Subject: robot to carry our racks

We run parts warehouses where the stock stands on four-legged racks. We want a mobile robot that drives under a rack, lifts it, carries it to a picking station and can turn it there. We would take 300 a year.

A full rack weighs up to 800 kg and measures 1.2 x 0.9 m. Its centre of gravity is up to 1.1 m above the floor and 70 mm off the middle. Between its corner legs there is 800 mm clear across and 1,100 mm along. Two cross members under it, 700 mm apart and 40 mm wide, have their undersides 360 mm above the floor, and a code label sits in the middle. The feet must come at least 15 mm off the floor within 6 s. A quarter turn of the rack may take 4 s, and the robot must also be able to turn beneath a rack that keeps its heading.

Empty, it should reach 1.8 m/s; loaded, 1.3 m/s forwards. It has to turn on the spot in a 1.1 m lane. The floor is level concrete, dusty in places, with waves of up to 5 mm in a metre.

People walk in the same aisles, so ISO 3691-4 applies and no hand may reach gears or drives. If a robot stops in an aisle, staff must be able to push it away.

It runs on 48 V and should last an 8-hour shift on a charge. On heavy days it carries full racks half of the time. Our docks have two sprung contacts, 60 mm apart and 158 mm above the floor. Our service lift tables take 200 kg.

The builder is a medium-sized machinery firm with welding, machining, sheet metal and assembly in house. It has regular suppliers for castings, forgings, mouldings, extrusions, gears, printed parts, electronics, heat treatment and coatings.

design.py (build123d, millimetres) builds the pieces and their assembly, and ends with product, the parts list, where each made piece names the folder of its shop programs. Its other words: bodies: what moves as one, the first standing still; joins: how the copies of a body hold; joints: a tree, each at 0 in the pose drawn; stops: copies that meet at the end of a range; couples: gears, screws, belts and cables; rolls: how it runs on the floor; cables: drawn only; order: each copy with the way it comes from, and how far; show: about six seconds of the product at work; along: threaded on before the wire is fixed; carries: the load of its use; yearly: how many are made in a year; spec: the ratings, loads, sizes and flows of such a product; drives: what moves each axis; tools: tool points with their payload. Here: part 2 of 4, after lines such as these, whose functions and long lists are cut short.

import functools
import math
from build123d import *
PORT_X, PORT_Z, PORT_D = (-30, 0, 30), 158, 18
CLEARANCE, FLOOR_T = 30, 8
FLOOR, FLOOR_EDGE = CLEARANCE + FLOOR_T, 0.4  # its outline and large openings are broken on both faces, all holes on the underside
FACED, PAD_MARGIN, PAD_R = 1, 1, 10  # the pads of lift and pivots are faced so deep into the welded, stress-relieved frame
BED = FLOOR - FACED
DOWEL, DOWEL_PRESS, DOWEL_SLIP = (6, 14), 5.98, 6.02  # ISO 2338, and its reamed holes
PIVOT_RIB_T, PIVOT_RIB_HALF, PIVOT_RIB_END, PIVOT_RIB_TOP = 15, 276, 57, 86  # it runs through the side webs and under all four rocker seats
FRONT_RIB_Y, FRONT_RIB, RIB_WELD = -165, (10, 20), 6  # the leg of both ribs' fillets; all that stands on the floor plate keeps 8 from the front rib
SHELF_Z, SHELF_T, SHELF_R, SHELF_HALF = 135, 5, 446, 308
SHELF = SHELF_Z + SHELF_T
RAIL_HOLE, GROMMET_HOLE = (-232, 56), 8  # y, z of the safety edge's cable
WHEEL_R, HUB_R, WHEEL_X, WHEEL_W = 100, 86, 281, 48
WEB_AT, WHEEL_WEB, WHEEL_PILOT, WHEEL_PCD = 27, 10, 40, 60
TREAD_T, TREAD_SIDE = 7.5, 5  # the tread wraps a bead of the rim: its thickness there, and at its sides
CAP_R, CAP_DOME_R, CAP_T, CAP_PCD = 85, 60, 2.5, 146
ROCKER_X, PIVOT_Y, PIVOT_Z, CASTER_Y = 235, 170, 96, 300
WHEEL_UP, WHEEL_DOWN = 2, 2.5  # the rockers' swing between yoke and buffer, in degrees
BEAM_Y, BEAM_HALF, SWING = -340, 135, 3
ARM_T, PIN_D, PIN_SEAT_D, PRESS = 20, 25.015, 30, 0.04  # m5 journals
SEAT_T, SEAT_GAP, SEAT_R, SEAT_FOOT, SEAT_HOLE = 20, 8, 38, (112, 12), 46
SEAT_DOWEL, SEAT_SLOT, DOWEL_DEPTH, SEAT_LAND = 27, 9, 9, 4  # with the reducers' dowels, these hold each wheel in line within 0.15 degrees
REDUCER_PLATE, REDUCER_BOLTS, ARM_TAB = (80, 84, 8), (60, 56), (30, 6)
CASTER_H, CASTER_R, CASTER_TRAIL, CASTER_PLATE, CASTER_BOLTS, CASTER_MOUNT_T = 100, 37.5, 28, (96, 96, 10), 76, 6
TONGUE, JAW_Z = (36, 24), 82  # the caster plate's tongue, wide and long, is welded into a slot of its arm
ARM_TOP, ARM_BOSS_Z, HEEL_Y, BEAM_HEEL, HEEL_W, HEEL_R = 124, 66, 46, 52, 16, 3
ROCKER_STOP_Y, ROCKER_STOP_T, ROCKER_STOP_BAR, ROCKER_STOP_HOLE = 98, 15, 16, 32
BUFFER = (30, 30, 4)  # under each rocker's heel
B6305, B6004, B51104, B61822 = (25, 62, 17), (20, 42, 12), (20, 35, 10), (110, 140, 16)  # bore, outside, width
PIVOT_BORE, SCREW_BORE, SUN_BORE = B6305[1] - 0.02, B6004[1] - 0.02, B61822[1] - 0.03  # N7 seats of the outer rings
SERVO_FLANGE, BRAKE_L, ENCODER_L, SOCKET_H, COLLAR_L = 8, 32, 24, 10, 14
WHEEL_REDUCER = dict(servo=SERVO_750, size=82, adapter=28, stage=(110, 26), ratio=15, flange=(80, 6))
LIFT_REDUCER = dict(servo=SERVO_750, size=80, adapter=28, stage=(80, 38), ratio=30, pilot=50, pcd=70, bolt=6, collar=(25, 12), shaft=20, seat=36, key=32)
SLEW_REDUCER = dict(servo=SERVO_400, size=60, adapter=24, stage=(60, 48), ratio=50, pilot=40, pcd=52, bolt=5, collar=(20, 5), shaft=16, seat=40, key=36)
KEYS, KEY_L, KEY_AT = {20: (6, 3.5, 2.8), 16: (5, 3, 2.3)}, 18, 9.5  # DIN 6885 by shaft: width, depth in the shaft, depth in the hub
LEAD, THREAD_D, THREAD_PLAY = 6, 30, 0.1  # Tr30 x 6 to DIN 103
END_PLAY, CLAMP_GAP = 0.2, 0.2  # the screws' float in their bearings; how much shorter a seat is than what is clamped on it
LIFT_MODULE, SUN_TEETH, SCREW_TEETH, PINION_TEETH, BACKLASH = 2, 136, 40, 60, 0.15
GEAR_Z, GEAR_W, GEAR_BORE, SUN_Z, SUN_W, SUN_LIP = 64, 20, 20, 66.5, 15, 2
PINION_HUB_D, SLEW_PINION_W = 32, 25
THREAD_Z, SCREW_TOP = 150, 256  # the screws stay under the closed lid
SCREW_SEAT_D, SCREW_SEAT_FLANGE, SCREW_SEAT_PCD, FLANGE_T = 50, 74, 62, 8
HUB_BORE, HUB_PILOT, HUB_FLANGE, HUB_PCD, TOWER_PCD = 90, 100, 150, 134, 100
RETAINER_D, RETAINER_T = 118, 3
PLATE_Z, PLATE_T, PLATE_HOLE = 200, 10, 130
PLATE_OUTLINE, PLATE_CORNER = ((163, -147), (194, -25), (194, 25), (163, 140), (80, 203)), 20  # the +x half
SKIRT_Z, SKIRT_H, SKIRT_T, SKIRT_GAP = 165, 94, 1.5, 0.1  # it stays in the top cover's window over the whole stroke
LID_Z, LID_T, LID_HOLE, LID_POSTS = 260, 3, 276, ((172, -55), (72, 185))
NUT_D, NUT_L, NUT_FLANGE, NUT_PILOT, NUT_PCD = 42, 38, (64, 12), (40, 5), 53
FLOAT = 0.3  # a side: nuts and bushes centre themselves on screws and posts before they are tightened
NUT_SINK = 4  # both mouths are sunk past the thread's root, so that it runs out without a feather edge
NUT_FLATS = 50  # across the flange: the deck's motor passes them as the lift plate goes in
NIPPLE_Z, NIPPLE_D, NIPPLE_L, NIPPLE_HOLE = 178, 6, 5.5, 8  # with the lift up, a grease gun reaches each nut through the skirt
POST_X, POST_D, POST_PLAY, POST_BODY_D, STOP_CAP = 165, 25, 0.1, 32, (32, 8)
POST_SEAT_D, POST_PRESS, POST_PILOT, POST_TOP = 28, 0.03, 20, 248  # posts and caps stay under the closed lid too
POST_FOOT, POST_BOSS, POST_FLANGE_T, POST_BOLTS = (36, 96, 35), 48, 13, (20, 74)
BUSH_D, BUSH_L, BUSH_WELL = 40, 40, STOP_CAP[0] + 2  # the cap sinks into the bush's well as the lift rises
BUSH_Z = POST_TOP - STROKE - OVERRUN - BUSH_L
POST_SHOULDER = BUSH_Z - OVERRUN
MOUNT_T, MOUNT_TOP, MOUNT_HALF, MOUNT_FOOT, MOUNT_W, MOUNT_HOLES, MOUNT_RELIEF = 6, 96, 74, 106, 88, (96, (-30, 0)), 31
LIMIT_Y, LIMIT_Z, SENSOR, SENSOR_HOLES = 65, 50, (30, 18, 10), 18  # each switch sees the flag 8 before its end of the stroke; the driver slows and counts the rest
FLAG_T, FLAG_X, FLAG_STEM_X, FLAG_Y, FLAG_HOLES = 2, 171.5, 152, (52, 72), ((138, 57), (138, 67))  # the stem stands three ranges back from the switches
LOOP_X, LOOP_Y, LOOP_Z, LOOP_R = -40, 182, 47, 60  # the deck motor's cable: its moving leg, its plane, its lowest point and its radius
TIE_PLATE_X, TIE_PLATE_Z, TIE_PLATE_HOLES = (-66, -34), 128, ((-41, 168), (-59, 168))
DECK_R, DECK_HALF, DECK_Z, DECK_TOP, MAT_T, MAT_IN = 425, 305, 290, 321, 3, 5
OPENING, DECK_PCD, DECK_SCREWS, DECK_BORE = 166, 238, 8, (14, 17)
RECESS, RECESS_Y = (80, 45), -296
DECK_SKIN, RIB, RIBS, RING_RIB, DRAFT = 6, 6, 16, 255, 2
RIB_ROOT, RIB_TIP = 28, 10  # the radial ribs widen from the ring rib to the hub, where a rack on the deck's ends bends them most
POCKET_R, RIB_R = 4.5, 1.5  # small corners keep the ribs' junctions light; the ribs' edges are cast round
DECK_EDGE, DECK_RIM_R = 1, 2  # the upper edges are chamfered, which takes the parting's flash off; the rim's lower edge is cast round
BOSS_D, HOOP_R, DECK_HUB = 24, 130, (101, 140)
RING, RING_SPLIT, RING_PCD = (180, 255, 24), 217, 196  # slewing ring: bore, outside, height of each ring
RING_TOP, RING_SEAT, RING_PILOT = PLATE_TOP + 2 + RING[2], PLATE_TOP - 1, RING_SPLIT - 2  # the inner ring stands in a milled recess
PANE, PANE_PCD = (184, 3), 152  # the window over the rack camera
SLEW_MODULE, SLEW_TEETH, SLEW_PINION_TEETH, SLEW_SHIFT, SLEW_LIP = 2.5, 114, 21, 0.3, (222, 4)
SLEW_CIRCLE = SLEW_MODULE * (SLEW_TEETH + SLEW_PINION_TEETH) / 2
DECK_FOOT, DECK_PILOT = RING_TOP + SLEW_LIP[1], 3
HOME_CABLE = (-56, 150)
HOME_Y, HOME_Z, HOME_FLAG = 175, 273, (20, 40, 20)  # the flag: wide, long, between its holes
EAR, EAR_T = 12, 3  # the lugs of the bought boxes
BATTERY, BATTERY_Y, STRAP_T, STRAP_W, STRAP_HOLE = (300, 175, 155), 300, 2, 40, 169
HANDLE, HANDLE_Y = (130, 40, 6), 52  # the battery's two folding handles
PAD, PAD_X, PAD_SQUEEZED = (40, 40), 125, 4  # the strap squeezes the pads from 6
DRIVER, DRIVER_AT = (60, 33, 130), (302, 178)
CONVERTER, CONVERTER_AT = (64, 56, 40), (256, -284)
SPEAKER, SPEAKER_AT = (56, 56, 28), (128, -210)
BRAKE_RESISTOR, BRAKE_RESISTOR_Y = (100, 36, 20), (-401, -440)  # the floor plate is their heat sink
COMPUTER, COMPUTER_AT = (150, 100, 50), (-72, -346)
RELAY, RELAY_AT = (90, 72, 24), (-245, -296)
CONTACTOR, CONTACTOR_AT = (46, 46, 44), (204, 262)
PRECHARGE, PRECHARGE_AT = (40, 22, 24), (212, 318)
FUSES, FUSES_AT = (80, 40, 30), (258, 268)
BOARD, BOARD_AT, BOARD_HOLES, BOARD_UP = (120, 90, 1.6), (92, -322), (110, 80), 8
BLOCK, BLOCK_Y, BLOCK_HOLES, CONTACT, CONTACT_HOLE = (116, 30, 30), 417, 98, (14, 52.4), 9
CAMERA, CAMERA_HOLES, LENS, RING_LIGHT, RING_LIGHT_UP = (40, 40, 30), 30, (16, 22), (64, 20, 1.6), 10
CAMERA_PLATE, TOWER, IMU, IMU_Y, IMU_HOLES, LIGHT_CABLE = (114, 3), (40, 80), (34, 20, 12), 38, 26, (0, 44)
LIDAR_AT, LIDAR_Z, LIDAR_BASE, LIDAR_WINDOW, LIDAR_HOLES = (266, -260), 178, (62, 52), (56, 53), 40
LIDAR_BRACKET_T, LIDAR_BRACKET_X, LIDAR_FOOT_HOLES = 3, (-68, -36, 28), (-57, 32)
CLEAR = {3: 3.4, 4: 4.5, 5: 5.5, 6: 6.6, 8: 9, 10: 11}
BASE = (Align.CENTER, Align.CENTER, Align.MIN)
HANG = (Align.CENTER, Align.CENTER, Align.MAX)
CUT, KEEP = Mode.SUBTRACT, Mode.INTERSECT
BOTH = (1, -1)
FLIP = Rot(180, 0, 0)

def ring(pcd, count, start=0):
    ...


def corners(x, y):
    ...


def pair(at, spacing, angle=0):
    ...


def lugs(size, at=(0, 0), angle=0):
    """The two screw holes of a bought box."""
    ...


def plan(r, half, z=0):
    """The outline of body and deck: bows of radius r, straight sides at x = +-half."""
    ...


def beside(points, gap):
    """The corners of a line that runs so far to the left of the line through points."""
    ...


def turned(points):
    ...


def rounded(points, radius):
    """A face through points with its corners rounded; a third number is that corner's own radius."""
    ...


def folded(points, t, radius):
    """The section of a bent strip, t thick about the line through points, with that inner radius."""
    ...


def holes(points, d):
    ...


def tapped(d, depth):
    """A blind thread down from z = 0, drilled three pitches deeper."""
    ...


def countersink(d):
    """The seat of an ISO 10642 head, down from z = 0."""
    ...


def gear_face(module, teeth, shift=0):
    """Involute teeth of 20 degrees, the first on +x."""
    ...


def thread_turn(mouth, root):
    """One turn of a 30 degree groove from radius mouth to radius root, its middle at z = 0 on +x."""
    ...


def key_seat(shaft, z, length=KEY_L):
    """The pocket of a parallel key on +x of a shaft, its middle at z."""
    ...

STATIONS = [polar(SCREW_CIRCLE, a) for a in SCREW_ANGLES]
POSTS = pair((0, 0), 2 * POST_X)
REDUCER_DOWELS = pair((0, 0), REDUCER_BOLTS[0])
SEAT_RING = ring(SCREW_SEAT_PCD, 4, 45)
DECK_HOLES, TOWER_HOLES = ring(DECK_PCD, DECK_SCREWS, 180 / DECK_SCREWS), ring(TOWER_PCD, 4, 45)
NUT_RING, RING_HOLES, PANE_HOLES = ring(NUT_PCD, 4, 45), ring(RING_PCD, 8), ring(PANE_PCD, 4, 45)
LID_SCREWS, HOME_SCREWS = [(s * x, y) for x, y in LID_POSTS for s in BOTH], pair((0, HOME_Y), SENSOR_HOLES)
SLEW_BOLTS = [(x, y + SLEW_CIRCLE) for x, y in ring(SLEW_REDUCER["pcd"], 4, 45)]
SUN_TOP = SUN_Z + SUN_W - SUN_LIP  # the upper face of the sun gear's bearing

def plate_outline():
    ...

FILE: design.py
def make_lidar_bracket():
    t, (toe, leg, end) = LIDAR_BRACKET_T, LIDAR_BRACKET_X
    with BuildPart() as bracket:
        with BuildSketch(Plane.XZ):
            add(folded([(toe, SHELF + t / 2), (leg, SHELF + t / 2), (leg, LIDAR_Z - t / 2), (end, LIDAR_Z - t / 2)], t, t))
        extrude(amount=end, both=True)
        with Locations(*[(*p, SHELF) for p in pair((LIDAR_FOOT_HOLES[0], 0), LIDAR_FOOT_HOLES[1], 90)], *[(*p, LIDAR_Z - t) for p in pair((0, 0), LIDAR_HOLES, 90)]):
            Cylinder(CLEAR[4] / 2, t, align=BASE, mode=CUT)
    return bracket.part


# ================================================================ suspension
def heel_z(reach, swing, stop):
    """The height of a heel that ends reach from the pivot and comes down to the height stop at that swing."""
    a = math.radians(swing)
    return PIVOT_Z - HEEL_R + (stop + HEEL_R - PIVOT_Z + (reach - HEEL_R) * math.sin(a)) / math.cos(a)


def arm_end(caster):
    """The jaws that take a caster plate's tongue, and the back that runs on over the plate."""
    edge, top = caster - CASTER_PLATE[1] / 2, CASTER_H + CASTER_PLATE[2]
    root = edge - TONGUE[1] - 1
    return [(edge - 1, JAW_Z, 4), (edge - 1, CASTER_H - 0.2, 0), (root, CASTER_H - 0.2, 1), (root, top, 1), (caster + 20, top, 0), (caster + 20, ARM_TOP, 8)]


def make_rocker_arm():
    """Flat: x is the robot's y, y its height."""
    plate, heel = WHEEL_R + WHEEL_REDUCER["size"] / 2 + REDUCER_PLATE[2], heel_z(PIVOT_Y - HEEL_Y, WHEEL_DOWN, FLOOR + BUFFER[2])
    tab = [(s * ARM_TAB[0] / 2, z, 0) for s, z in ((-1, plate), (-1, plate - ARM_TAB[1]), (1, plate - ARM_TAB[1]), (1, plate))]  # sets the reducer plate for welding
    outline = [(-34, plate, 0), *tab, (HEEL_Y, plate, 3), (HEEL_Y, heel, HEEL_R), (HEEL_Y + HEEL_W, heel, HEEL_R), (HEEL_Y + HEEL_W + 6, JAW_Z), (PIVOT_Y - 40, JAW_Z), (PIVOT_Y - 16, ARM_BOSS_Z), (PIVOT_Y + 16, ARM_BOSS_Z),
               (PIVOT_Y + 40, JAW_Z), *arm_end(CASTER_Y), (ROCKER_STOP_Y - 15, ARM_TOP, 6), (HEEL_Y + 17, plate + 28, 14), (-34, plate + 16, 8)]
    with BuildPart() as arm:
        with BuildSketch():
            add(rounded(outline, 15))
            add(holes([(PIVOT_Y, PIVOT_Z)], PIN_SEAT_D), mode=CUT)
        extrude(amount=ARM_T)
    return arm.part


def make_caster_beam():
    """Flat: x is the robot's x, y its height."""
    heel = heel_z(BEAM_HEEL, SWING, BED)
    half = [(BEAM_HEEL - HEEL_W - 4, ARM_BOSS_Z), (BEAM_HEEL - HEEL_W, heel, HEEL_R), (BEAM_HEEL, heel, HEEL_R), (BEAM_HEEL, JAW_Z), *arm_end(BEAM_HALF)]
    with BuildPart() as beam:
        with BuildSketch():
            add(rounded(half + [(-x, *rest) for x, *rest in reversed(half)], 8))
            add(holes([(0, PIVOT_Z)], PIN_SEAT_D), mode=CUT)
        extrude(amount=ARM_T)
    return beam.part


def make_rocker_stop():
    """Flat: a yoke over the rocker, whose back meets it when the wheel is up."""
    a, foot = math.radians(WHEEL_UP), FLOOR + SEAT_FOOT[1]
    under = PIVOT_Z + (ARM_TOP - PIVOT_Z) / math.cos(a) + (PIVOT_Y - ROCKER_STOP_Y + ROCKER_STOP_T / 2) * math.tan(a)
    inside, leg, toe = ARM_T / 2 + 3, ROCKER_STOP_HOLE - 10, ROCKER_STOP_HOLE + 10
    half = [(inside, under, 2), (inside, FLOOR, 0), (toe, FLOOR, 0), (toe, foot, 0), (leg, foot, 3), (leg, under + ROCKER_STOP_BAR, 8)]
    with BuildPart() as yoke:
        with BuildSketch():
            add(rounded(half + [(-x, z, r) for x, z, r in reversed(half)], 0))
        extrude(amount=ROCKER_STOP_T)
        with Locations(*[Pos(s * ROCKER_STOP_HOLE, FLOOR, ROCKER_STOP_T / 2) * Rot(-90, 0, 0) for s in BOTH]):
            Cylinder(CLEAR[8] / 2, SEAT_FOOT[1], align=BASE, mode=CUT)
    return yoke.part


def make_rocker_buffer():
    with BuildPart() as buffer:
        Box(*BUFFER, align=BASE)
    return buffer.part


def make_reducer_plate():
    """Its underside and its holes are cut after welding, from the arm's pivot bore."""
    with BuildPart() as plate:
        with BuildSketch():
            RectangleRounded(*REDUCER_PLATE[:2], 8)
            Rectangle(ARM_T + 0.4, ARM_TAB[0] + 0.4, mode=CUT)
            add(holes(REDUCER_DOWELS, DOWEL_PRESS), mode=CUT)
            with GridLocations(*REDUCER_BOLTS, 2, 2):
                Circle(CLEAR[8] / 2, mode=CUT)
        extrude(amount=REDUCER_PLATE[2])
    return plate.part


def make_caster_plate():
    """Tapped, so that a caster is changed from below; its tongue points to -y."""
    x, y = CASTER_PLATE[0] / 2, CASTER_PLATE[1] / 2
    half = [(x, y), (x, -y), (TONGUE[0] / 2 + 10, -y), (TONGUE[0] / 2, -y - TONGUE[1], 4)]
    with BuildPart() as plate:
        with BuildSketch():
            add(rounded(half + [(-x, *rest) for x, *rest in reversed(half)], 8))
            with GridLocations(CASTER_BOLTS, CASTER_BOLTS, 2, 2):
                Circle(8 / 2, mode=CUT)
        extrude(amount=CASTER_PLATE[2])
    return plate.part


PIN_NECK, PIN_END = ARM_T / 2 + SEAT_GAP, ARM_T / 2 + SEAT_GAP + B6305[2]
PIN_PROFILE = [(0, -PIN_END), (PIN_D / 2, -PIN_END, 1), (PIN_D / 2, -PIN_NECK), ((PIN_SEAT_D + PRESS) / 2, -PIN_NECK, 0.8), ((PIN_SEAT_D + PRESS) / 2, ARM_T / 2), (16.5, ARM_T / 2),
               (16.5, PIN_NECK), (PIN_D / 2, PIN_NECK), (PIN_D / 2, PIN_END, 1), (0, PIN_END)]


def make_pivot_pin():
    return turned(PIN_PROFILE)


def rib_notch():
    """Where a seat straddles the pivot rib and its welds."""
    half = [(PIVOT_RIB_T / 2 + RIB_WELD + SEAT_LAND + 1.5, BED - PIVOT_Z - 3, 0), (PIVOT_RIB_T / 2 + 1.5, PIVOT_RIB_END - PIVOT_Z + 1, 2)]
    return rounded(half + [(-x, y, r) for x, y, r in reversed(half)], 0)


def seat_outline():
    foot, low = SEAT_FOOT[0] / 2, FLOOR - PIVOT_Z
    half = [(foot, low - FACED, 0), (foot, low + SEAT_FOOT[1], 0), (SEAT_R - 5, low + SEAT_FOOT[1], 6), (SEAT_R - 5, -26, 20), (SEAT_R, -14, 20), (SEAT_R, SEAT_R, SEAT_R - 4)]
    return rounded(half + [(-x, y, r) for x, y, r in reversed(half)], 0)


SEAT_SHOULDER_D, DOWEL_DRILL, DOWEL_DRILL_DEPTH = 54, 5.8, DOWEL_DEPTH + 1.5


def make_pivot_seat():
    with BuildPart() as seat:
        with BuildSketch():
            add(seat_outline())
            add(rib_notch(), mode=CUT)
        extrude(amount=SEAT_T)
        r = PIVOT_BORE / 2
        add(turned([(0, 0), (r + 0.5, 0), (r, 0.5), (r, B6305[2]), (SEAT_SHOULDER_D / 2, B6305[2]), (SEAT_SHOULDER_D / 2, SEAT_T), (0, SEAT_T)]), mode=CUT)
        sole = Plane((0, BED - PIVOT_Z, SEAT_T / 2), (1, 0, 0), (0, 1, 0))
        with BuildSketch(sole):
            add(holes(pair((0, 0), 2 * SEAT_HOLE), CLEAR[8]))
        extrude(amount=SEAT_FOOT[1] + FACED, mode=CUT)
        with BuildSketch(sole):  # the slot runs along the pivot, so that the dowels don't load the bearings endwise
            with Locations((-SEAT_DOWEL, 0)):
                SlotOverall(SEAT_SLOT, DOWEL_SLIP, rotation=90)
        extrude(amount=DOWEL_DEPTH, mode=CUT)
        with Locations(Location(sole) * Pos(SEAT_DOWEL, 0)):
            Cylinder(DOWEL_SLIP / 2, DOWEL_DEPTH, align=BASE, mode=CUT)
            Cylinder(DOWEL_DRILL / 2, DOWEL_DRILL_DEPTH, align=BASE, mode=CUT)
    return seat.part


def make_caster_mount():
    with BuildPart() as mount:
        with BuildSketch(Plane.XY.offset(CASTER_H)):
            RectangleRounded(CASTER_PLATE[0] - 2, CASTER_PLATE[1] - 2, 8)
            with GridLocations(CASTER_BOLTS, CASTER_BOLTS, 2, 2):
                Circle(CLEAR[8] / 2, mode=CUT)
        extrude(amount=-CASTER_MOUNT_T)
        add(turned([(0, 79), (10, 79), (10, 86), (35, 86), (35, CASTER_H - CASTER_MOUNT_T), (0, CASTER_H - CASTER_MOUNT_T)]))
    return mount.part


def make_caster_fork():
    with BuildPart() as fork:
        add(turned([(0, 77), (35, 77, 1), (35, 85.95), (10.05, 85.95), (10.05, 78.9), (0, 78.9)]))
        with BuildSketch(Plane.YZ):
            add(rounded([(-26, 77, 0), (CASTER_TRAIL - 8, CASTER_R - 15), (CASTER_TRAIL + 17, CASTER_R - 15), (30, 77, 0)], 10))
            add(holes([(CASTER_TRAIL, CASTER_R)], 12.1), mode=CUT)
        extrude(amount=7.8, both=True)
    return fork.part


def make_caster_wheels():
    half = [(6, 8), (CASTER_R, 8, 2), (CASTER_R, 30, 2), (26, 30), (24, 27), (9, 27), (9, 30), (0, 30)]
    return turned([(r, -z, *c) for r, z, *c in reversed(half)] + half)


# ================================================================ wheels; z runs outward from the inner face
BEAD = [(HUB_R, TREAD_SIDE), (WHEEL_R - TREAD_T, TREAD_SIDE), (WHEEL_R - TREAD_T, WHEEL_W - TREAD_SIDE), (HUB_R, WHEEL_W - TREAD_SIDE)]
HUB_PROFILE = [(WHEEL_PILOT / 2, WEB_AT, 0.5), (80, WEB_AT), (80, 0, 0.5), (HUB_R, 0, 0.5), *BEAD, (HUB_R, WHEEL_W, 0.5), (66, WHEEL_W, 0.5), (66, WEB_AT + WHEEL_WEB),
               (WHEEL_PILOT / 2, WEB_AT + WHEEL_WEB, 0.5)]


def make_wheel_hub():
    with BuildPart() as hub:
        add(turned(HUB_PROFILE))
        with Locations(*[(*p, WEB_AT) for p in ring(WHEEL_PCD, 6)]):
            Cylinder(CLEAR[8] / 2, WHEEL_WEB, align=BASE, mode=CUT)
        with Locations(*[(*p, WHEEL_W) for p in ring(CAP_PCD, 6)]):
            add(tapped(4, 10), mode=CUT)
    return hub.part


def make_tread():
    with BuildPart() as tread:
        with BuildSketch(Plane.XZ):
            add(rounded([(HUB_R, 0.5, 0), (WHEEL_R, 0.5), (WHEEL_R, WHEEL_W - 0.5), (HUB_R, WHEEL_W - 0.5, 0)], 3))
            add(rounded(BEAD, 0), mode=CUT)
        revolve(axis=Axis.Z)
    return tread.part


CAP_RISE = 1.5
CAP_OUTSIDE = [(CAP_R, 0), (CAP_R, CAP_T, 1), (CAP_DOME_R + 2.5, CAP_T), (CAP_DOME_R + 2, CAP_T - 1, 0.8), (CAP_DOME_R, CAP_T - 1, 0.8), (CAP_DOME_R - CAP_RISE, CAP_T + CAP_RISE, 2), (0, CAP_T + CAP_RISE)]
CAP_INSIDE = [(0, CAP_RISE), (CAP_DOME_R - 2 * CAP_RISE, CAP_RISE, 2), (CAP_DOME_R - CAP_RISE, 0)]


def make_hub_cap():
    with BuildPart() as cap:
        with BuildSketch(Plane.XZ):
            add(rounded(CAP_INSIDE + CAP_OUTSIDE, 0))
        revolve(axis=Axis.Z)
        with PolarLocations(CAP_PCD / 2, 6):
            Cylinder(CLEAR[4] / 2, CAP_T, align=BASE, mode=CUT)
    return cap.part


# ================================================================ servos and reducers
def servo_shell(s, z0, z1):
    """A length of the servo's housing, its corners relieved for the flange screws."""
    with BuildPart() as shell:
        with BuildSketch(Plane.XY.offset(z0)):
            Rectangle(s["size"], s["size"])
            for p in ring(s["pcd"], 4, 45):
                with Locations(Pos(*p) * Rot(0, 0, math.degrees(math.atan2(p[1], p[0]))) * Pos(-s["bolt"] - 1, 0)):
                    Rectangle(30, 60, align=(Align.MIN, Align.CENTER), mode=CUT)
        extrude(amount=z1 - z0)
    return shell.part


def servo_stations(s):
    """z of the housing's end, the brake's end and the encoder's end, behind the flange."""
    return -s["length"] + ENCODER_L + BRAKE_L, -s["length"] + ENCODER_L, -s["length"]


def servo_stator(s):
    end, bore, journal = servo_stations(s)[0], s["size"] / 4 + 0.5, s["shaft"] / 2 + 0.05
    with BuildPart() as stator:
        with BuildSketch():
            RectangleRounded(s["size"], s["size"], 5)
            add(holes(ring(s["pcd"], 4, 45), CLEAR[s["bolt"]]), mode=CUT)
        extrude(amount=-SERVO_FLANGE)
        add(servo_shell(s, end, -SERVO_FLANGE))
        Cylinder(s["pilot"] / 2 - 0.02, 3, align=BASE)
        add(turned([(0, end), (journal, end), (journal, end + 10), (bore, end + 10), (bore, -14), (journal, -14), (journal, 3), (0, 3)]), mode=CUT)
    return stator.part


def servo_rotor(s):
    (end, brake, back), r, magnet = servo_stations(s), s["shaft"] / 2, s["size"] / 4
    return turned([(0, back + 6), (magnet, back + 6), (magnet, back + 8), (4, back + 8), (4, brake + 2), (r, brake + 2), (r, end - 10), (magnet + 8, end - 10), (magnet + 8, end - 6), (r, end - 6),
                   (r, end + 10.2), (magnet, end + 10.2), (magnet, -14.2), (r, -14.2), (r, s["out"], 0.5), (0, s["out"])])


def servo_brake(s):
    (end, brake, _), disc = servo_stations(s), s["size"] / 4 + 9
    with BuildPart() as housing:
        add(servo_shell(s, brake, end))
        add(turned([(0, brake), (s["shaft"] / 2 + 1, brake), (s["shaft"] / 2 + 1, end - 10.3), (disc, end - 10.3), (disc, end), (0, end)]), mode=CUT)
        with Locations((0, s["size"] / 2, (end + brake) / 2)):
            Box(20, SOCKET_H, 18, align=(Align.CENTER, Align.MIN, Align.CENTER))  # power and brake socket
            if "angled" in s:
                Box(16, SOCKET_H, 36, align=(Align.CENTER, Align.MIN, Align.MIN))
    return housing.part


def servo_encoder(s):
    (_, brake, back), r = servo_stations(s), s["size"] / 2 - 4
    with BuildPart() as cap:
        add(turned([(0, back), (r, back, 2), (r, brake), (r - 3, brake), (r - 3, back + 4), (0, back + 4)]))
        with Locations((0, s["size"] / 2, back)):
            Box(14, 7, 12, align=(Align.CENTER, Align.MAX, Align.MIN))  # signal socket
            if "speed" in s:
                with Locations((s["speed"], 0)):
                    Box(12, 12, 12, align=(Align.CENTER, Align.MAX, Align.MIN))
            if "angled" in s:
                Box(s["angled"], SOCKET_H - 1, 12, align=Align.MIN)
                with Locations((s["angled"], 0)):
                    Box(12, SOCKET_H - 1, 30, align=(Align.CENTER, Align.MIN, Align.MIN))
    return cap.part


def servo_face(g):
    return g["size"] / 2 + g["adapter"]


def output_face(g):
    return g["size"] / 2 + g["stage"][1] + g.get("flange", (0, 0))[1]


def reducer_threads(g):
    """The case's tapped holes: place (z out of the metal), size and depth."""
    s, half = g["servo"], g["size"] / 2
    threads = [(Location(Plane((servo_face(g), *p), z_dir=(1, 0, 0))), s["bolt"], 14) for p in ring(s["pcd"], 4, 45)]
    if "flange" in g:
        return threads + [(Location(Plane((x, side * half, z), z_dir=(0, side, 0))), 8, 13) for side in BOTH for z, x in corners(REDUCER_BOLTS[0] / 2, REDUCER_BOLTS[1] / 2)]
    return threads + [(Pos(*p, output_face(g)), g["bolt"], 14) for p in ring(g["pcd"], 4, 45)]


def clamp_screw_place(g):
    """The screw across the slit of the input's collar, in the input's coordinates."""
    return Pos(g["servo"]["shaft"] / 2 + 5.5, 5, servo_face(g) - 6 - COLLAR_L / 2) * Rot(-90, 0, 0)


def reducer_case(g):
    """The input comes from +x, the output leaves along +z."""
    s, a, face = g["servo"], g["size"], g["size"] / 2 + g["stage"][1]
    neck = (g["flange"] if "flange" in g else g["collar"])[0] / 2 + 0.05
    with BuildPart() as case:
        Box(a, a, a)
        fillet(case.edges().filter_by(Axis.X), 4)
        with BuildSketch(Plane.YZ.offset(a / 2)):
            RectangleRounded(s["size"], s["size"], 5)
        extrude(amount=g["adapter"])
        with Locations((0, 0, a / 2)):
            Cylinder(g["stage"][0] / 2, g["stage"][1], align=BASE)
            if "pilot" in g:
                Cylinder(g["pilot"] / 2 - 0.02, g["stage"][1] + 4, align=BASE)
        room, foot = 0.33 * a, a / 8 + 0.05
        add(turned([(0, -a / 2 + 3), (foot, -a / 2 + 3), (foot, -0.25 * a), (room, -0.25 * a), (room, face - 16), (neck, face - 16), (neck, face + 4), (0, face + 4)]), mode=CUT)
        with Locations(Rot(0, 90, 0)):
            end, collar = servo_face(g), servo_face(g) - 7 - COLLAR_L
            add(turned([(0, 0), (0.2 * a + 0.05, 0), (0.2 * a + 0.05, collar), (a / 3 + 1, collar), (a / 3 + 1, end - 4), (s["pilot"] / 2, end - 4), (s["pilot"] / 2, end), (0, end)]), mode=CUT)
        with Locations(Rot(0, 90, 0) * clamp_screw_place(g)):
            Cylinder(5, a, align=BASE, mode=CUT)  # the way to the clamp screw
        for place, d, depth in reducer_threads(g):
            with Locations(place):
                Cylinder(d / 2, depth, align=HANG, mode=CUT)
        if "flange" in g:
            with Locations(*[Plane((0, side * a / 2, z), z_dir=(0, side, 0)) for side in BOTH for z, _ in REDUCER_DOWELS]):
                Cylinder(DOWEL_SLIP / 2, DOWEL_DEPTH, align=HANG, mode=CUT)
    return case.part


def reducer_input(g):
    """Bevel pinion and clamp hub, along z; the teeth are left out."""
    s, a, cone = g["servo"], g["size"], math.tan(math.radians(25))
    end, tip = servo_face(g) - 6, servo_face(g) - s["out"]
    with BuildPart() as hub:
        add(turned([(0, 0.18 * a), (0.18 * a * cone, 0.18 * a), (0.3 * a * cone, 0.3 * a), (0.1 * a, 0.3 * a), (0.1 * a, 0.35 * a), (0.2 * a, 0.35 * a), (0.2 * a, end - COLLAR_L),
                    (a / 3, end - COLLAR_L), (a / 3, end), (s["shaft"] / 2, end, 0.5), (s["shaft"] / 2, tip), (0, tip)]))
        with Locations((0, 0, end)):
            Box(a, 1.5, end - tip - 2, align=(Align.MIN, Align.CENTER, Align.MAX), mode=CUT)
        with Locations(clamp_screw_place(g)):
            Cylinder(4.5, a, align=BASE, mode=CUT)
            Cylinder(CLEAR[5] / 2, 5, align=HANG, mode=CUT)
            Cylinder(5 / 2, a, align=HANG, mode=CUT)
    return hub.part


def reducer_output(g):
    """Crown wheel, planet carrier and the flange or keyed shaft; the teeth are left out."""
    a, face, cone = g["size"], output_face(g), math.tan(math.radians(25))
    inner = g["size"] / 2 + g["stage"][1] - 16
    crown = [(0, -a / 2 + 4), (a / 8, -a / 2 + 4), (a / 8, 0.18 * a * cone + 0.5), (0.18 * a, 0.18 * a * cone + 0.5), (0.3 * a, 0.3 * a * cone + 0.5), (0.3 * a, inner - 0.1)]
    with BuildPart() as output:
        if "flange" in g:
            r = g["flange"][0] / 2
            add(turned(crown[:-1] + [(0.3 * a, inner + 0.1), (r, inner + 0.1), (r, face), (WHEEL_PILOT / 2 - 0.02, face), (WHEEL_PILOT / 2 - 0.02, face + 6, 1), (0, face + 6)]))
            with Locations(*[(*p, face) for p in ring(WHEEL_PCD, 6)]):
                Cylinder(8 / 2, 14, align=HANG, mode=CUT)
        else:
            shoulder, end = face + g["collar"][1], shaft_end(g)
            add(turned(crown + [(g["collar"][0] / 2, inner - 0.1), (g["collar"][0] / 2, shoulder), (g["shaft"] / 2 - 0.01, shoulder), (g["shaft"] / 2 - 0.01, end, 0.5), (0, end)]))
            add(key_seat(g["shaft"], shoulder + g["seat"] / 2, g["key"]), mode=CUT)
            with Locations((0, 0, end)):
                Cylinder(g["bolt"] / 2, 14, align=HANG, mode=CUT)
    return output.part


def shaft_end(g):
    return output_face(g) + g["collar"][1] + g["seat"] - CLAMP_GAP


def make_key(shaft, length):
    return key_seat(shaft, 0, length)


# ================================================================ lift
def keyed_gear(module, teeth, bore, shift=0, width=GEAR_W, length=GEAR_W):
    """The teeth stand on z = 0; what the bore is longer than they are wide is a hub below them."""
    key, _, deep = KEYS[bore]
    low = width - length
    with BuildPart() as gear:
        with BuildSketch():
            add(gear_face(module, teeth, shift))
        extrude(amount=width)
        if low:
            add(turned([(0, low), (PINION_HUB_D / 2, low, 0.5), (PINION_HUB_D / 2, 0), (0, 0)]))
        add(turned([(0, low), (bore / 2 + 0.5, low), (bore / 2, low + 0.5), (bore / 2, width - 0.5), (bore / 2 + 0.5, width), (0, width)]), mode=CUT)
        with Locations((0, 0, low)):
            Box(bore / 2 + deep, key, length, align=(Align.MIN, Align.CENTER, Align.MIN), mode=CUT)
    return gear.part


def make_screw_gear():
    return keyed_gear(LIFT_MODULE, SCREW_TEETH, GEAR_BORE)


def make_lift_pinion():
    return keyed_gear(LIFT_MODULE, PINION_TEETH, LIFT_REDUCER["shaft"], length=LIFT_REDUCER["seat"])


def make_slew_pinion():
    return keyed_gear(SLEW_MODULE, SLEW_PINION_TEETH, SLEW_REDUCER["shaft"], SLEW_SHIFT, SLEW_PINION_W, SLEW_REDUCER["seat"])


SUN_LIP_D = 132

def sun_windows():
    with BuildSketch() as windows:
        for k in range(6):
            SlotArc(Edge.make_circle(100, start_angle=60 * k - 15, end_angle=60 * k + 15), 38)
    return windows.sketch


def make_sun_gear():
    r = SUN_BORE / 2
    with BuildPart() as gear:
        with BuildSketch():
            add(gear_face(LIFT_MODULE, SUN_TEETH))
            add(sun_windows(), mode=CUT)
        extrude(amount=SUN_W)
        add(turned([(0, 0), (r + 0.5, 0), (r, 0.5), (r, SUN_W - SUN_LIP), (SUN_LIP_D / 2, SUN_W - SUN_LIP), (SUN_LIP_D / 2, SUN_W), (0, SUN_W)]), mode=CUT)
    return gear.part


HUB_H, HUB_SHOULDER, HUB_SEAT_R = SUN_TOP - FLOOR - CLAMP_GAP, SUN_TOP - FLOOR - B61822[2], B61822[0] / 2 - 0.015
CENTRE_HUB_PROFILE = [(HUB_BORE / 2, -6, 0.5), (HUB_PILOT / 2 - 0.03, -6, 0.5), (HUB_PILOT / 2 - 0.03, -FACED), (HUB_FLANGE / 2, -FACED, 0.5), (HUB_FLANGE / 2, FLANGE_T, 0.5), (58, FLANGE_T),
                      (58, HUB_SHOULDER), (HUB_SEAT_R, HUB_SHOULDER), (HUB_SEAT_R, HUB_H, 0.5), (HUB_BORE / 2, HUB_H, 0.5)]


def make_centre_hub():
    with BuildPart() as hub:
        add(turned(CENTRE_HUB_PROFILE))
        with Locations(*[(*p, FLANGE_T) for p in ring(HUB_PCD, 4)]):
            Cylinder(CLEAR[6] / 2, FLANGE_T + FACED, align=HANG, mode=CUT)
        with Locations(*[(*p, HUB_H) for p in TOWER_HOLES]):
            add(tapped(4, 10), mode=CUT)
    return hub.part


def make_bearing_retainer():
    with BuildPart() as retainer:
        with BuildSketch():
            Circle(RETAINER_D / 2)
            Circle(HUB_BORE / 2 - 2, mode=CUT)
            add(holes(TOWER_HOLES, CLEAR[4]), mode=CUT)
        extrude(amount=RETAINER_T)
    return retainer.part


THRUST_Z = GEAR_Z - B51104[2] - FLOOR
SCREW_SEAT_PROFILE = [(SCREW_BORE / 2, -6, 0.5), (SCREW_SEAT_D / 2 - 0.03, -6, 0.5), (SCREW_SEAT_D / 2 - 0.03, -FACED), (SCREW_SEAT_FLANGE / 2, -FACED, 0.5), (SCREW_SEAT_FLANGE / 2, FLANGE_T, 0.5), (25, FLANGE_T),
                      (25, THRUST_Z + 4, 0.5), (B51104[1] / 2 + 0.1, THRUST_Z + 4, 0.5), (B51104[1] / 2 + 0.1, THRUST_Z), (14.5, THRUST_Z), (14.5, B6004[2]), (SCREW_BORE / 2, B6004[2])]


def make_screw_seat():
    with BuildPart() as seat:
        add(turned(SCREW_SEAT_PROFILE))
        with Locations(*[(*p, FLANGE_T) for p in SEAT_RING]):
            Cylinder(CLEAR[6] / 2, FLANGE_T + FACED, align=HANG, mode=CUT)
    return seat.part


COLLAR_Z, SCREW_L, THREAD_FROM = GEAR_Z + GEAR_W - FLOOR, SCREW_TOP - FLOOR, THREAD_Z - FLOOR
THREAD_ROOT, NUT_BORE, NUT_ROOT = THREAD_D / 2 - LEAD / 2 - 0.5, THREAD_D / 2 - LEAD / 2, THREAD_D / 2 + 0.5
LIFT_SCREW_PROFILE = [(0, -END_PLAY), (GEAR_BORE / 2 - 0.01, -END_PLAY, 0.5), (GEAR_BORE / 2 - 0.01, COLLAR_Z), (THREAD_D / 2, COLLAR_Z, 0.5), (THREAD_D / 2, COLLAR_Z + 6), (THREAD_ROOT - 0.5, COLLAR_Z + 10),
                      (THREAD_ROOT - 0.5, THREAD_FROM - 4), (THREAD_D / 2, THREAD_FROM), (THREAD_D / 2, SCREW_L, 4), (0, SCREW_L)]


def make_lift_screw():
    with BuildPart() as screw:
        add(turned(LIFT_SCREW_PROFILE))
        add(key_seat(GEAR_BORE, COLLAR_Z - GEAR_W + KEY_AT), mode=CUT)
        with Locations(Pos(0, 0, -END_PLAY) * FLIP):
            add(tapped(6, 14), mode=CUT)
        groove = thread_turn(THREAD_D / 2 + 0.5, THREAD_ROOT)
        for k in range(THREAD_FROM // LEAD - 1, SCREW_L // LEAD + 1):
            add(groove.moved(Pos(0, 0, k * LEAD)), mode=CUT, clean=False)
    return screw.part


FLANGE_PROFILE = [(NUT_FLANGE[0] / 2, -NUT_FLANGE[1], 0.5), (NUT_FLANGE[0] / 2, 0, 0.5), (NUT_PILOT[0] / 2 - FLOAT, 0), (NUT_PILOT[0] / 2 - FLOAT, NUT_PILOT[1], 0.5)]  # of nuts and bushes alike
NUT_PROFILE = [(NUT_BORE, -NUT_L, NUT_SINK), (NUT_D / 2, -NUT_L, 1), (NUT_D / 2, -NUT_FLANGE[1]), *FLANGE_PROFILE, (NUT_BORE, NUT_PILOT[1], NUT_SINK)]
NUT_PHASE = (FLOOR - PLATE_Z + LEAD / 2) % LEAD  # the height of its groove on +x
NIPPLE = Pos(NUT_D / 2, 0, NIPPLE_Z - PLATE_Z) * Rot(0, 90, 0)


def make_lift_nut():
    with BuildPart() as nut:
        add(turned(NUT_PROFILE))
        Box(2 * NUT_FLANGE[0], NUT_FLATS, 4 * NUT_L, mode=KEEP)
        with Locations(*NUT_RING):
            Cylinder(6 / 2, NUT_FLANGE[1], align=HANG, mode=CUT)
        with Locations(NIPPLE):
            Cylinder(NIPPLE_D / 2, NUT_D / 2, align=HANG, mode=CUT)
        groove = thread_turn(NUT_BORE - 0.5, NUT_ROOT)
        for k in range(-NUT_L // LEAD - 1, 2):
            add(groove.moved(Pos(0, 0, k * LEAD + NUT_PHASE)), mode=CUT, clean=False)
    return nut.part


def make_grease_nipple():
    with BuildPart() as nipple:
        add(turned([(0, -NIPPLE_L), (NIPPLE_D / 2, -NIPPLE_L, 0.6), (NIPPLE_D / 2, 0), (0, 0)]))
        with BuildSketch():
            RegularPolygon(7 / 2, 6, major_radius=False)
        extrude(amount=3)
        with Locations((0, 0, 3)):
            Cone(0.5, 2.5, 2, align=HANG, mode=CUT)
    return nipple.part


POST_END, POST_SEAT_R, POST_RUN_R = CLAMP_GAP + CLEARANCE - BED, (POST_SEAT_D + POST_PRESS) / 2, (POST_D - POST_PLAY) / 2
POST_PROFILE = [(0, POST_END), (POST_PILOT / 2 - 0.02, POST_END, 0.5), (POST_PILOT / 2 - 0.02, 0), (POST_SEAT_R, 0, 0.8), (POST_SEAT_R, POST_FOOT[2]), (POST_BODY_D / 2, POST_FOOT[2]),
                (POST_BODY_D / 2, POST_SHOULDER - BED), (POST_RUN_R, POST_SHOULDER - BED), (POST_RUN_R, POST_TOP - BED, 1), (0, POST_TOP - BED)]


def make_guide_post():
    """Pressed into its foot, and set by its pilot in the floor plate; the screw from below takes the force of the upper stop."""
    with BuildPart() as post:
        add(turned(POST_PROFILE))
        with Locations(Pos(0, 0, POST_END) * FLIP, Pos(0, 0, POST_TOP - BED)):
            add(tapped(8, 20), mode=CUT)
    return post.part


def make_post_foot():
    """Long in y, the way that braking and the deck's torque push the post."""
    (width, length, height), r = POST_FOOT, POST_SEAT_D / 2
    with BuildPart() as foot:
        Box(width, length, POST_FLANGE_T, align=BASE)
        Box(width, POST_BOSS, height, align=BASE)
        add(turned([(0, 0), (r, 0), (r, height - 0.4), (r + 0.4, height), (0, height)]), mode=CUT)
        with GridLocations(*POST_BOLTS, 2, 2):
            Cylinder(CLEAR[8] / 2, POST_FLANGE_T, align=BASE, mode=CUT)
    return foot.part


def make_post_washer():
    with BuildPart() as ring:
        add(washer(*POST_WASHER))
        with Locations((0, 0, POST_WASHER[2])):
            add(countersink(8), mode=CUT)
    return ring.part


def make_stop_cap():
    """The upper stop: the floor of the bush's well meets its rim."""
    with BuildPart() as cap:
        with BuildSketch():
            Circle(STOP_CAP[0] / 2)
            Circle(CLEAR[8] / 2, mode=CUT)
        extrude(amount=STOP_CAP[1])
        with Locations((0, 0, STOP_CAP[1])):
            add(countersink(8), mode=CUT)
    return cap.part


BUSH_END, WELL_FLOOR = BUSH_Z - PLATE_Z, BUSH_Z + BUSH_L - PLATE_Z
BUSH_PROFILE = [(POST_D / 2, BUSH_END, 0.5), (BUSH_D / 2, BUSH_END, 0.5), (BUSH_D / 2, -NUT_FLANGE[1]), *FLANGE_PROFILE, (BUSH_WELL / 2, NUT_PILOT[1], 0.5), (BUSH_WELL / 2, WELL_FLOOR), (POST_D / 2, WELL_FLOOR, 0.5)]


def make_guide_bush():
    """Screwed under the lift plate like a nut. Its end is the lower stop, the floor of its well the upper one."""
    with BuildPart() as bush:
        add(turned(BUSH_PROFILE))
        Box(2 * NUT_FLANGE[0], NUT_FLATS, 4 * BUSH_L, mode=KEEP)
        with Locations(*NUT_RING):
            Cylinder(6 / 2, NUT_FLANGE[1], align=HANG, mode=CUT)
    return bush.part


def make_lift_plate():
    with BuildPart() as plate:
        with BuildSketch():
            add(plate_outline())
            add(holes([HOME_CABLE], GROMMET_HOLE) + holes([(0, 0)], PLATE_HOLE) + holes(STATIONS + POSTS, NUT_PILOT[0]) + holes([(0, SLEW_CIRCLE)], SLEW_REDUCER["pilot"]), mode=CUT)
            add(holes([(x + dx, y + dy) for x, y in STATIONS + POSTS for dx, dy in NUT_RING], CLEAR[6]) + holes(SLEW_BOLTS, CLEAR[5]), mode=CUT)
            add(holes(RING_HOLES, 6) + holes([*FLAG_HOLES, *TIE_PLATE_HOLES, *LID_SCREWS, *PANE_HOLES], 4), mode=CUT)
        extrude(amount=PLATE_T)
        with Locations((0, 0, RING_SEAT - PLATE_Z)):
            Cylinder(RING_PILOT / 2, PLATE_T, align=BASE, mode=CUT)
    return plate.part


def grease_holes():
    """Where the nuts' nipples look through the skirt, for both ways up; the z axes point out."""
    places = []
    for (x0, y0), (x1, y1), y in ((*PLATE_OUTLINE[:2], STATIONS[3][1]), (*PLATE_OUTLINE[2:4], STATIONS[0][1])):
        for z in (NIPPLE_Z - SKIRT_Z, SKIRT_Z + SKIRT_H - NIPPLE_Z):
            places.append(Location(Plane((x0 + (x1 - x0) * (y - y0) / (y1 - y0), y, z), z_dir=(y1 - y0, x0 - x1, 0))))
    return places


def make_lift_skirt():
    """One half of the wall round the lift plate: it hides the gears and leaves no gap that closes on a hand."""
    half = [(0, PLATE_OUTLINE[0][1]), *PLATE_OUTLINE, (0, PLATE_OUTLINE[-1][1])]  # its ends butt against the other half's
    with BuildPart() as skirt:
        with BuildSketch():
            add(folded([(p.X, p.Y) for p in beside(half, -SKIRT_GAP - SKIRT_T / 2)], SKIRT_T, PLATE_CORNER + SKIRT_GAP))
        extrude(amount=SKIRT_H)
        with Locations(*grease_holes()):
            Cylinder(NIPPLE_HOLE / 2, 4 * SKIRT_T, mode=CUT)
    return skirt.part


def make_gear_lid():
    """Shut over screws and posts: nothing fixed passes through it."""
    with BuildPart() as lid:
        with BuildSketch():
            add(plate_outline())
            offset(amount=SKIRT_T)
            add(holes([(0, 0)], LID_HOLE), mode=CUT)
            add(holes(LID_SCREWS, CLEAR[4]) + holes(HOME_SCREWS, 3) + holes([HOME_CABLE], GROMMET_HOLE), mode=CUT)
        extrude(amount=LID_T)
    return lid.part


def make_motor_mount():
    t, g = MOUNT_T, LIFT_REDUCER
    half = [(MOUNT_FOOT, FLOOR + t / 2), (MOUNT_HALF - t / 2, FLOOR + t / 2), (MOUNT_HALF - t / 2, MOUNT_TOP - t / 2)]
    with BuildPart() as mount:
        with BuildSketch(Plane.XZ):
            add(folded(half + [(-x, z) for x, z in reversed(half)], t, t))
        extrude(amount=MOUNT_W / 2, both=True)
        for side in BOTH:  # legs and feet stand back from the screw gears and the front rib's weld
            with Locations((side * MOUNT_FOOT, MOUNT_W / 2, FLOOR)):
                Box(2 * (MOUNT_FOOT - MOUNT_HALF + 3 * t), 2 * MOUNT_RELIEF, 2 * MOUNT_TOP, mode=CUT)
        with BuildSketch(Plane.XY.offset(MOUNT_TOP)):
            Circle(g["pilot"] / 2 + 0.2)
            add(holes(ring(g["pcd"], 4, 45), CLEAR[g["bolt"]]))
        extrude(amount=-t, mode=CUT)
        with Locations(*[(s * MOUNT_HOLES[0], y, FLOOR) for s in BOTH for y in MOUNT_HOLES[1]]):
            Cylinder(6 / 2, t, align=BASE, mode=CUT)
    return mount.part


def make_lift_flag():
    t, top, step = FLAG_T, PLATE_Z - FLAG_T / 2, LIMIT_Z + 9
    with BuildPart() as flag:
        with BuildSketch(Plane.XZ.offset(-FLAG_Y[0])):
            add(folded([(FLAG_HOLES[0][0] - 8, top), (FLAG_STEM_X, top), (FLAG_STEM_X, step), (FLAG_X, step), (FLAG_X, LIMIT_Z - 8)], t, t))
        extrude(amount=FLAG_Y[0] - FLAG_Y[1])
        with Locations(*[(*p, PLATE_Z) for p in FLAG_HOLES]):
            Cylinder(CLEAR[4] / 2, t, align=HANG, mode=CUT)
    return flag.part


def make_tie_plate():
    """Hangs under the lift plate and holds the moving end of the cable loop."""
    t, (left, right) = FLAG_T, TIE_PLATE_X
    top, leg = PLATE_Z - t / 2, LOOP_Y + 4.5 + t / 2
    with BuildPart() as plate:
        with BuildSketch(Plane.YZ.offset(left)):
            add(folded([(TIE_PLATE_HOLES[0][1] - 8, top), (leg, top), (leg, TIE_PLATE_Z)], t, t))
        extrude(amount=right - left)
        with Locations(*[(*p, PLATE_Z) for p in TIE_PLATE_HOLES]):
            Cylinder(CLEAR[4] / 2, t, align=HANG, mode=CUT)
        with Locations(*[Pos(x, leg, TIE_PLATE_Z + 10) * Rot(90, 0, 0) for x in TIE_PLATE_X]):
            Cylinder(3.5, t, mode=CUT)  # the waist for a cable tie
    return plate.part


# ================================================================ deck
def make_slewing_inner():
    with BuildPart() as inner:
        r, h = RING_SPLIT / 2, RING[2]
        add(turned([(RING[0] / 2, 0, 0.5), (RING_PILOT / 2 - 0.02, 0, 0.3), (RING_PILOT / 2 - 0.02, 10), (r + 3, 14), (r - 1, 18), (r - 1, h), (RING[0] / 2, h, 0.5)]))
        with Locations(*RING_HOLES):
            Cylinder(CLEAR[6] / 2, h, align=BASE, mode=CUT)
    return inner.part


def make_slewing_outer():
    with BuildPart() as outer:
        r, h = RING_SPLIT / 2 + 0.1, RING[2]
        add(turned([(r - 1, 0), (RING[1] / 2 - 0.02, 0, 0.5), (RING[1] / 2 - 0.02, h, 0.5), (r - 1, h), (r - 1, 15), (r + 3, 11), (r - 1, 7)]))
        with Locations(*DECK_HOLES):
            Cylinder(8 / 2, h, align=BASE, mode=CUT)
    return outer.part


def make_slew_gear():
    r, (lip_d, lip_t) = RING[1] / 2, SLEW_LIP
    with BuildPart() as gear:
        with BuildSketch():
            add(gear_face(SLEW_MODULE, SLEW_TEETH, -SLEW_SHIFT))
            add(holes(DECK_HOLES, CLEAR[8]), mode=CUT)
        extrude(amount=GEAR_W)
        add(turned([(0, 0), (r + 0.5, 0), (r, 0.5), (r, GEAR_W - lip_t), (lip_d / 2, GEAR_W - lip_t), (lip_d / 2, GEAR_W), (0, GEAR_W)]), mode=CUT)
    return gear.part


def sharp_corners(face):
    edges = face.outer_wire().order_edges()
    return [face.vertices().sort_by_distance(b @ 0)[0] for a, b in zip([edges[-1], *edges], edges) if abs((a % 1).dot(b % 0)) < 0.999]


def deck_pockets():
    """The pockets between the ribs in one quarter, at the height of the rim's lower edge."""
    root = DECK_HUB[1] - 1
    with BuildSketch() as pockets:
        Rectangle(DECK_R, DECK_R, align=Align.MIN)
        add(Face(plan(DECK_R - RIB - 1, DECK_HALF - RIB - 1)), mode=KEEP)
        with BuildSketch(mode=Mode.PRIVATE) as ribs:
            Circle(RING_RIB + RIB / 2)
            Circle(RING_RIB - RIB / 2, mode=CUT)
            Circle(DECK_HUB[1])
            for k in range(RIBS // 4 + 1):
                Rectangle(2 * DECK_R, RIB_TIP, rotation=360 * k / RIBS)
            with PolarLocations(0, RIBS):
                Polygon((root, -RIB_ROOT / 2), (RING_RIB, -RIB_TIP / 2), (RING_RIB, RIB_TIP / 2), (root, RIB_ROOT / 2), align=None)
        add(ribs.sketch, mode=CUT)
    return [face.fillet_2d(POCKET_R, sharp_corners(face)) for face in pockets.faces()]


@functools.cache
def deck_casting():
    """The deck as cast, z = 0 at its feet."""
    rim, top, slope = DECK_Z - DECK_FOOT, DECK_TOP - DECK_FOOT, math.tan(math.radians(DRAFT))
    lean, wide, foot = slope * (top - rim), slope * (rim + DECK_PILOT), BOSS_D / 2 + 5
    with BuildPart() as boss:
        with BuildSketch(Plane.XZ):
            add(rounded([(0, -DECK_PILOT), (BOSS_D / 2, -DECK_PILOT), (BOSS_D / 2 + wide, rim, 3), (foot, rim), (foot, rim + 1), (0, rim + 1)], 0))
        revolve(axis=Axis.Z)
    with BuildPart() as pockets:
        with BuildSketch(Plane.XY.offset(rim)):
            add(deck_pockets())
        extrude(amount=top - DECK_SKIN - rim, taper=DRAFT)
        fillet(pockets.edges().group_by(Axis.Z)[-1], 3)
        mirror(about=Plane.YZ)
        mirror(about=Plane.XZ)
    with BuildPart() as deck:
        add(Solid.make_loft([plan(DECK_R - lean, DECK_HALF - lean, rim), plan(DECK_R, DECK_HALF, top)], ruled=True))
        fillet(deck.edges().group_by(Axis.Z)[0], DECK_RIM_R)
        add(pockets.part, mode=CUT)
        fillet([edge for wire in deck.faces().sort_by(Axis.Z)[0].inner_wires() for edge in wire.edges()], RIB_R)
        with BuildSketch(Plane.XZ):  # the opening, and the groove that lightens its wall
            Polygon((0, rim), (OPENING / 2 + lean, rim), (OPENING / 2, top), (0, top), align=None)
            add(rounded([(OPENING / 2 + lean + RIB, rim, 0), (DECK_HUB[0], rim, 0), (DECK_HUB[0] - lean, top - DECK_SKIN), (OPENING / 2 + 2 * lean + RIB, top - DECK_SKIN)], 3))
        revolve(axis=Axis.Z, mode=CUT)
        fillet(deck.edges().group_by(Axis.Z)[0].filter_by(lambda edge: math.hypot(*tuple(edge @ 0)[:2]) < DECK_HUB[0] - 1), RIB_R)
        with BuildSketch(Plane.XZ):  # the hoop round the bosses turns smoothly in the gear lid
            half = [(RIB / 2, -DECK_PILOT, 0), (RIB / 2 + wide, rim, 3), (RIB / 2 + 6, rim, 0), (RIB / 2 + 6, rim + 1, 0)]
            add(rounded([(HOOP_R + r, *rest) for r, *rest in half] + [(HOOP_R - r, *rest) for r, *rest in reversed(half)], 0))
        revolve(axis=Axis.Z)
        with Locations(*DECK_HOLES):
            add(boss.part)
        with BuildSketch(Plane.XY.offset(rim)):  # the home flag's pad
            with Locations((0, HOME_Y)):
                SlotCenterToCenter(HOME_FLAG[2], RIB_ROOT, rotation=90)
        extrude(amount=top - DECK_SKIN - rim + 1, taper=-DRAFT)
    return deck.part


def make_deck():
    top = DECK_TOP - DECK_FOOT
    with BuildPart() as deck:
        add(deck_casting())
        add(turned([(SLEW_LIP[0] / 2 - 0.05, 0), (150, 0), (150, -DECK_PILOT), (SLEW_LIP[0] / 2 - 0.05, -DECK_PILOT)]), mode=CUT)
        with Locations(*[(*p, top) for p in DECK_HOLES]):
            CounterBoreHole(CLEAR[8] / 2, DECK_BORE[0] / 2, DECK_BORE[1])
        chamfer(deck.faces().sort_by(Axis.Z)[-1].edges(), DECK_EDGE)
        with Locations(*[Pos(*p, DECK_Z - DECK_FOOT) * FLIP for p in pair((0, HOME_Y), HOME_FLAG[2], 90)]):
            add(tapped(4, 10), mode=CUT)
    return deck.part


def make_deck_mat():
    with BuildPart() as mat:
        with BuildSketch():
            add(Face(plan(DECK_R - MAT_IN, DECK_HALF - MAT_IN)))
            add(holes([(0, 0)], OPENING) + holes(DECK_HOLES, DECK_BORE[0] + 1), mode=CUT)
            with Locations((0, RECESS_Y)):
                RectangleRounded(*RECESS, 3, mode=CUT)
        extrude(amount=MAT_T)
    return mat.part


def make_camera_window():
    """Shuts the slewing ring's bore: no hand or dirt gets to the camera and the gears."""
    with BuildPart() as pane:
        with BuildSketch():
            Circle(PANE[0] / 2)
            add(holes(PANE_HOLES, CLEAR[4]), mode=CUT)
        extrude(amount=PANE[1])
    return pane.part


def make_home_flag():
    with BuildPart() as flag:
        with BuildSketch():
            RectangleRounded(*HOME_FLAG[:2], 3)
            add(holes(pair((0, 0), HOME_FLAG[2], 90), CLEAR[4]), mode=CUT)
        extrude(amount=FLAG_T)
    return flag.part


# ================================================================ electrics but for the lidar and the stop button
def make_camera_plate():
    with BuildPart() as plate:
        with BuildSketch():
            Circle(CAMERA_PLATE[0] / 2)
            Circle(LENS[0] / 2 + 1, mode=CUT)
            add(holes(TOWER_HOLES, CLEAR[4]) + holes(pair((0, 0), CAMERA_HOLES), CLEAR[3]) + holes(pair((0, IMU_Y), IMU_HOLES), 3) + holes([LIGHT_CABLE], GROMMET_HOLE), mode=CUT)
        extrude(amount=CAMERA_PLATE[1])
    return plate.part


def make_ring_light():
    with BuildPart() as board:
        with BuildSketch():
            Circle(RING_LIGHT[0] / 2)
            Circle(RING_LIGHT[1] / 2, mode=CUT)
            add(holes(pair((0, 0), CAMERA_HOLES), 3.2), mode=CUT)
        extrude(amount=RING_LIGHT[2])
    return board.part


def make_controller_board():
    with BuildPart() as board:
        with BuildSketch():
            Rectangle(*BOARD[:2])
            with GridLocations(*BOARD_HOLES, 2, 2):
                Circle(3.2 / 2, mode=CUT)
        extrude(amount=BOARD[2])
    return board.part


CONTACT_Z, CONTACT_NECK, LUG_T = PORT_Z - SHELF - SHELF_T, BLOCK[1] + 0.5, 1  # the neck is longer than the block on the thickest bar, so that the lug is clamped on copper alone
CONTACT_PROFILE = [(0, 0), (CONTACT_HOLE / 2 - 0.05, 0, 0.3), (CONTACT_HOLE / 2 - 0.05, CONTACT_NECK), (CONTACT[0] / 2, CONTACT_NECK), (CONTACT[0] / 2, CONTACT[1], 1.5), (0, CONTACT[1])]


def make_charge_block():
    with BuildPart() as block:
        Box(*BLOCK, align=BASE)
        with Locations(*pair((0, 0), BLOCK_HOLES)):
            Cylinder(CLEAR[4] / 2, BLOCK[2], align=BASE, mode=CUT)
        with Locations(*[Pos(x, 0, CONTACT_Z) * Rot(90, 0, 0) for x in PORT_X[::2]]):
            Cylinder(CONTACT_HOLE / 2, BLOCK[1], mode=CUT)
    return block.part


def make_charge_contact():
    with BuildPart() as contact:
        add(turned(CONTACT_PROFILE))
        with Locations(FLIP):
            add(tapped(5, 11), mode=CUT)
    return contact.part


def make_cable_lug():
    """Its ring lies on z = 0, its barrel points to +y."""
    with BuildPart() as lug:
        with BuildSketch():
            Circle(6)
            Rectangle(6, 20, align=(Align.CENTER, Align.MIN))
            Circle(5.3 / 2, mode=CUT)
        extrude(amount=LUG_T)
        with Locations(Pos(0, 15, 3.6) * Rot(90, 0, 0)):
            Cylinder(3.5, 12)
    return lug.part


def grommet(wall):
    return turned([(2.1, -wall), (GROMMET_HOLE / 2 + 0.1, -wall, 0.3), (GROMMET_HOLE / 2 + 0.1, 0), (6, 0), (6, 1.5, 0.5), (2.1, 1.5)])


def make_battery_pad():
    with BuildPart() as pad:
        Box(*PAD, PAD_SQUEEZED + 0.3, align=HANG)
    return pad.part


def boxed(size, sockets=(), fins=0):
    """A bought unit with a lug at each end. sockets: (x, y, length, width) on its top; fins: grooves in its top."""
    length, width, height = size
    with BuildPart() as unit:
        Box(*size, align=BASE)
        fillet(unit.edges().filter_by(Axis.Z), 2)
        with BuildSketch():
            RectangleRounded(length + 2 * EAR, 18, 3)
            add(holes(lugs(size), CLEAR[4]), mode=CUT)
        extrude(amount=EAR_T)
        if fins:
            with Locations((0, -width / 6, height)):
                with GridLocations(length / (fins + 1), 0, fins, 1):
                    Box(length / (fins + 1) / 2, width * 0.6, 10, mode=CUT)
        for x, y, *face in sockets:
            with Locations((x, y, height)):
                Box(*face, 4, align=BASE)
    return unit.part


def make_servo_driver():
    with BuildPart() as driver:
        add(boxed(DRIVER, [(x, y, 12, 12) for x in (-21, -7, 7, 21) for y in (-8, 8)]))
        with Locations((-DRIVER[0] / 2, 0, 62)):
            Box(8, 16, 14, mode=CUT)  # the brake resistor's socket
    return driver.part


def make_converter():
    return boxed(CONVERTER, [(x, 19, 14, 10) for x in (-20, 0, 20)], 7)


def make_computer():
    with BuildPart() as computer:
        add(boxed(COMPUTER, fins=14))
        with Locations(*[(x, COMPUTER[1] / 2, z) for x in range(-55, 56, 22) for z in (14, 36)]):
            Box(16, 8, 14)  # the sockets look rearward, with room for RJ45 and USB plugs
    return computer.part


def make_safety_relay():
    with BuildPart() as relay:
        add(boxed(RELAY, [(x, y, 12, 14) for x in (-34, -12, 12, 34) for y in (-26, -9, 9, 26)]))
        with Locations(*[(x, -RELAY[1] / 2, RELAY[2] / 2) for x in (-34, -12, 12, 34)]):
            Box(14, 8, 12)  # the sockets on its inboard side
    return relay.part


def make_contactor():
    return boxed(CONTACTOR, [(-12, 8, 14, 14), (12, 8, 14, 14), (0, -14, 12, 8)])


def make_precharge_unit():
    return boxed(PRECHARGE, [(x, 0, 10, 12) for x in (-13, 0, 13)])


def make_brake_resistor():
    return boxed(BRAKE_RESISTOR, [(0, 12, 14, 8)], 9)


def make_fuse_block():
    return boxed(FUSES, [(x, y, 13, 12) for x in (-30, -10, 10, 30) for y in (-11, 11)])


def make_speaker():
    with BuildPart() as speaker:
        add(boxed(SPEAKER, [(0, 0, 10, 8)]))
        Cone(20, 8, 10, align=BASE, mode=CUT)
    return speaker.part


def make_battery():
    with BuildPart() as battery:
        Box(*BATTERY, align=BASE)
        fillet(battery.edges().filter_by(Axis.Z), 6)
        with Locations(*[(x, y, BATTERY[2]) for x, y in ((110, -52), (110, 52), (-110, -52), (-110, 52))]):
            Box(30, 24, 18, align=BASE)  # discharge, charge, auxiliary and data sockets
        with BuildSketch(Plane.XY.offset(BATTERY[2])):
            with Locations(*pair((0, 0), 2 * HANDLE_Y, 90)):
                RectangleRounded(*HANDLE[:2], 12)
                RectangleRounded(HANDLE[0] - 14, HANDLE[1] - 14, 5, mode=CUT)
        extrude(amount=HANDLE[2])
    return battery.part


def make_lidar_base():
    side, height = LIDAR_BASE
    with BuildPart() as base:
        with BuildSketch():
            RectangleRounded(side, side, 8)
        extrude(amount=height)
        with Locations(*pair((0, 0), LIDAR_HOLES, 90)):
            Cylinder(4 / 2, 10, align=BASE, mode=CUT)
        with Locations(*[(-side / 2, s * 11, 24) for s in BOTH]):
            Box(8, 16, 16)  # sockets for Ethernet, and for the system lead
    return base.part


def make_lidar_window():
    r, height = LIDAR_WINDOW[0] / 2, LIDAR_WINDOW[1]
    return turned([(0, 0), (r - 3, 0), (r, height - 8), (r, height, 2), (0, height)])


def make_lidar_lamp():
    with BuildPart() as lamp:
        with BuildSketch():
            SlotOverall(13, 6, rotation=45)
        extrude(amount=2)
    return lamp.part
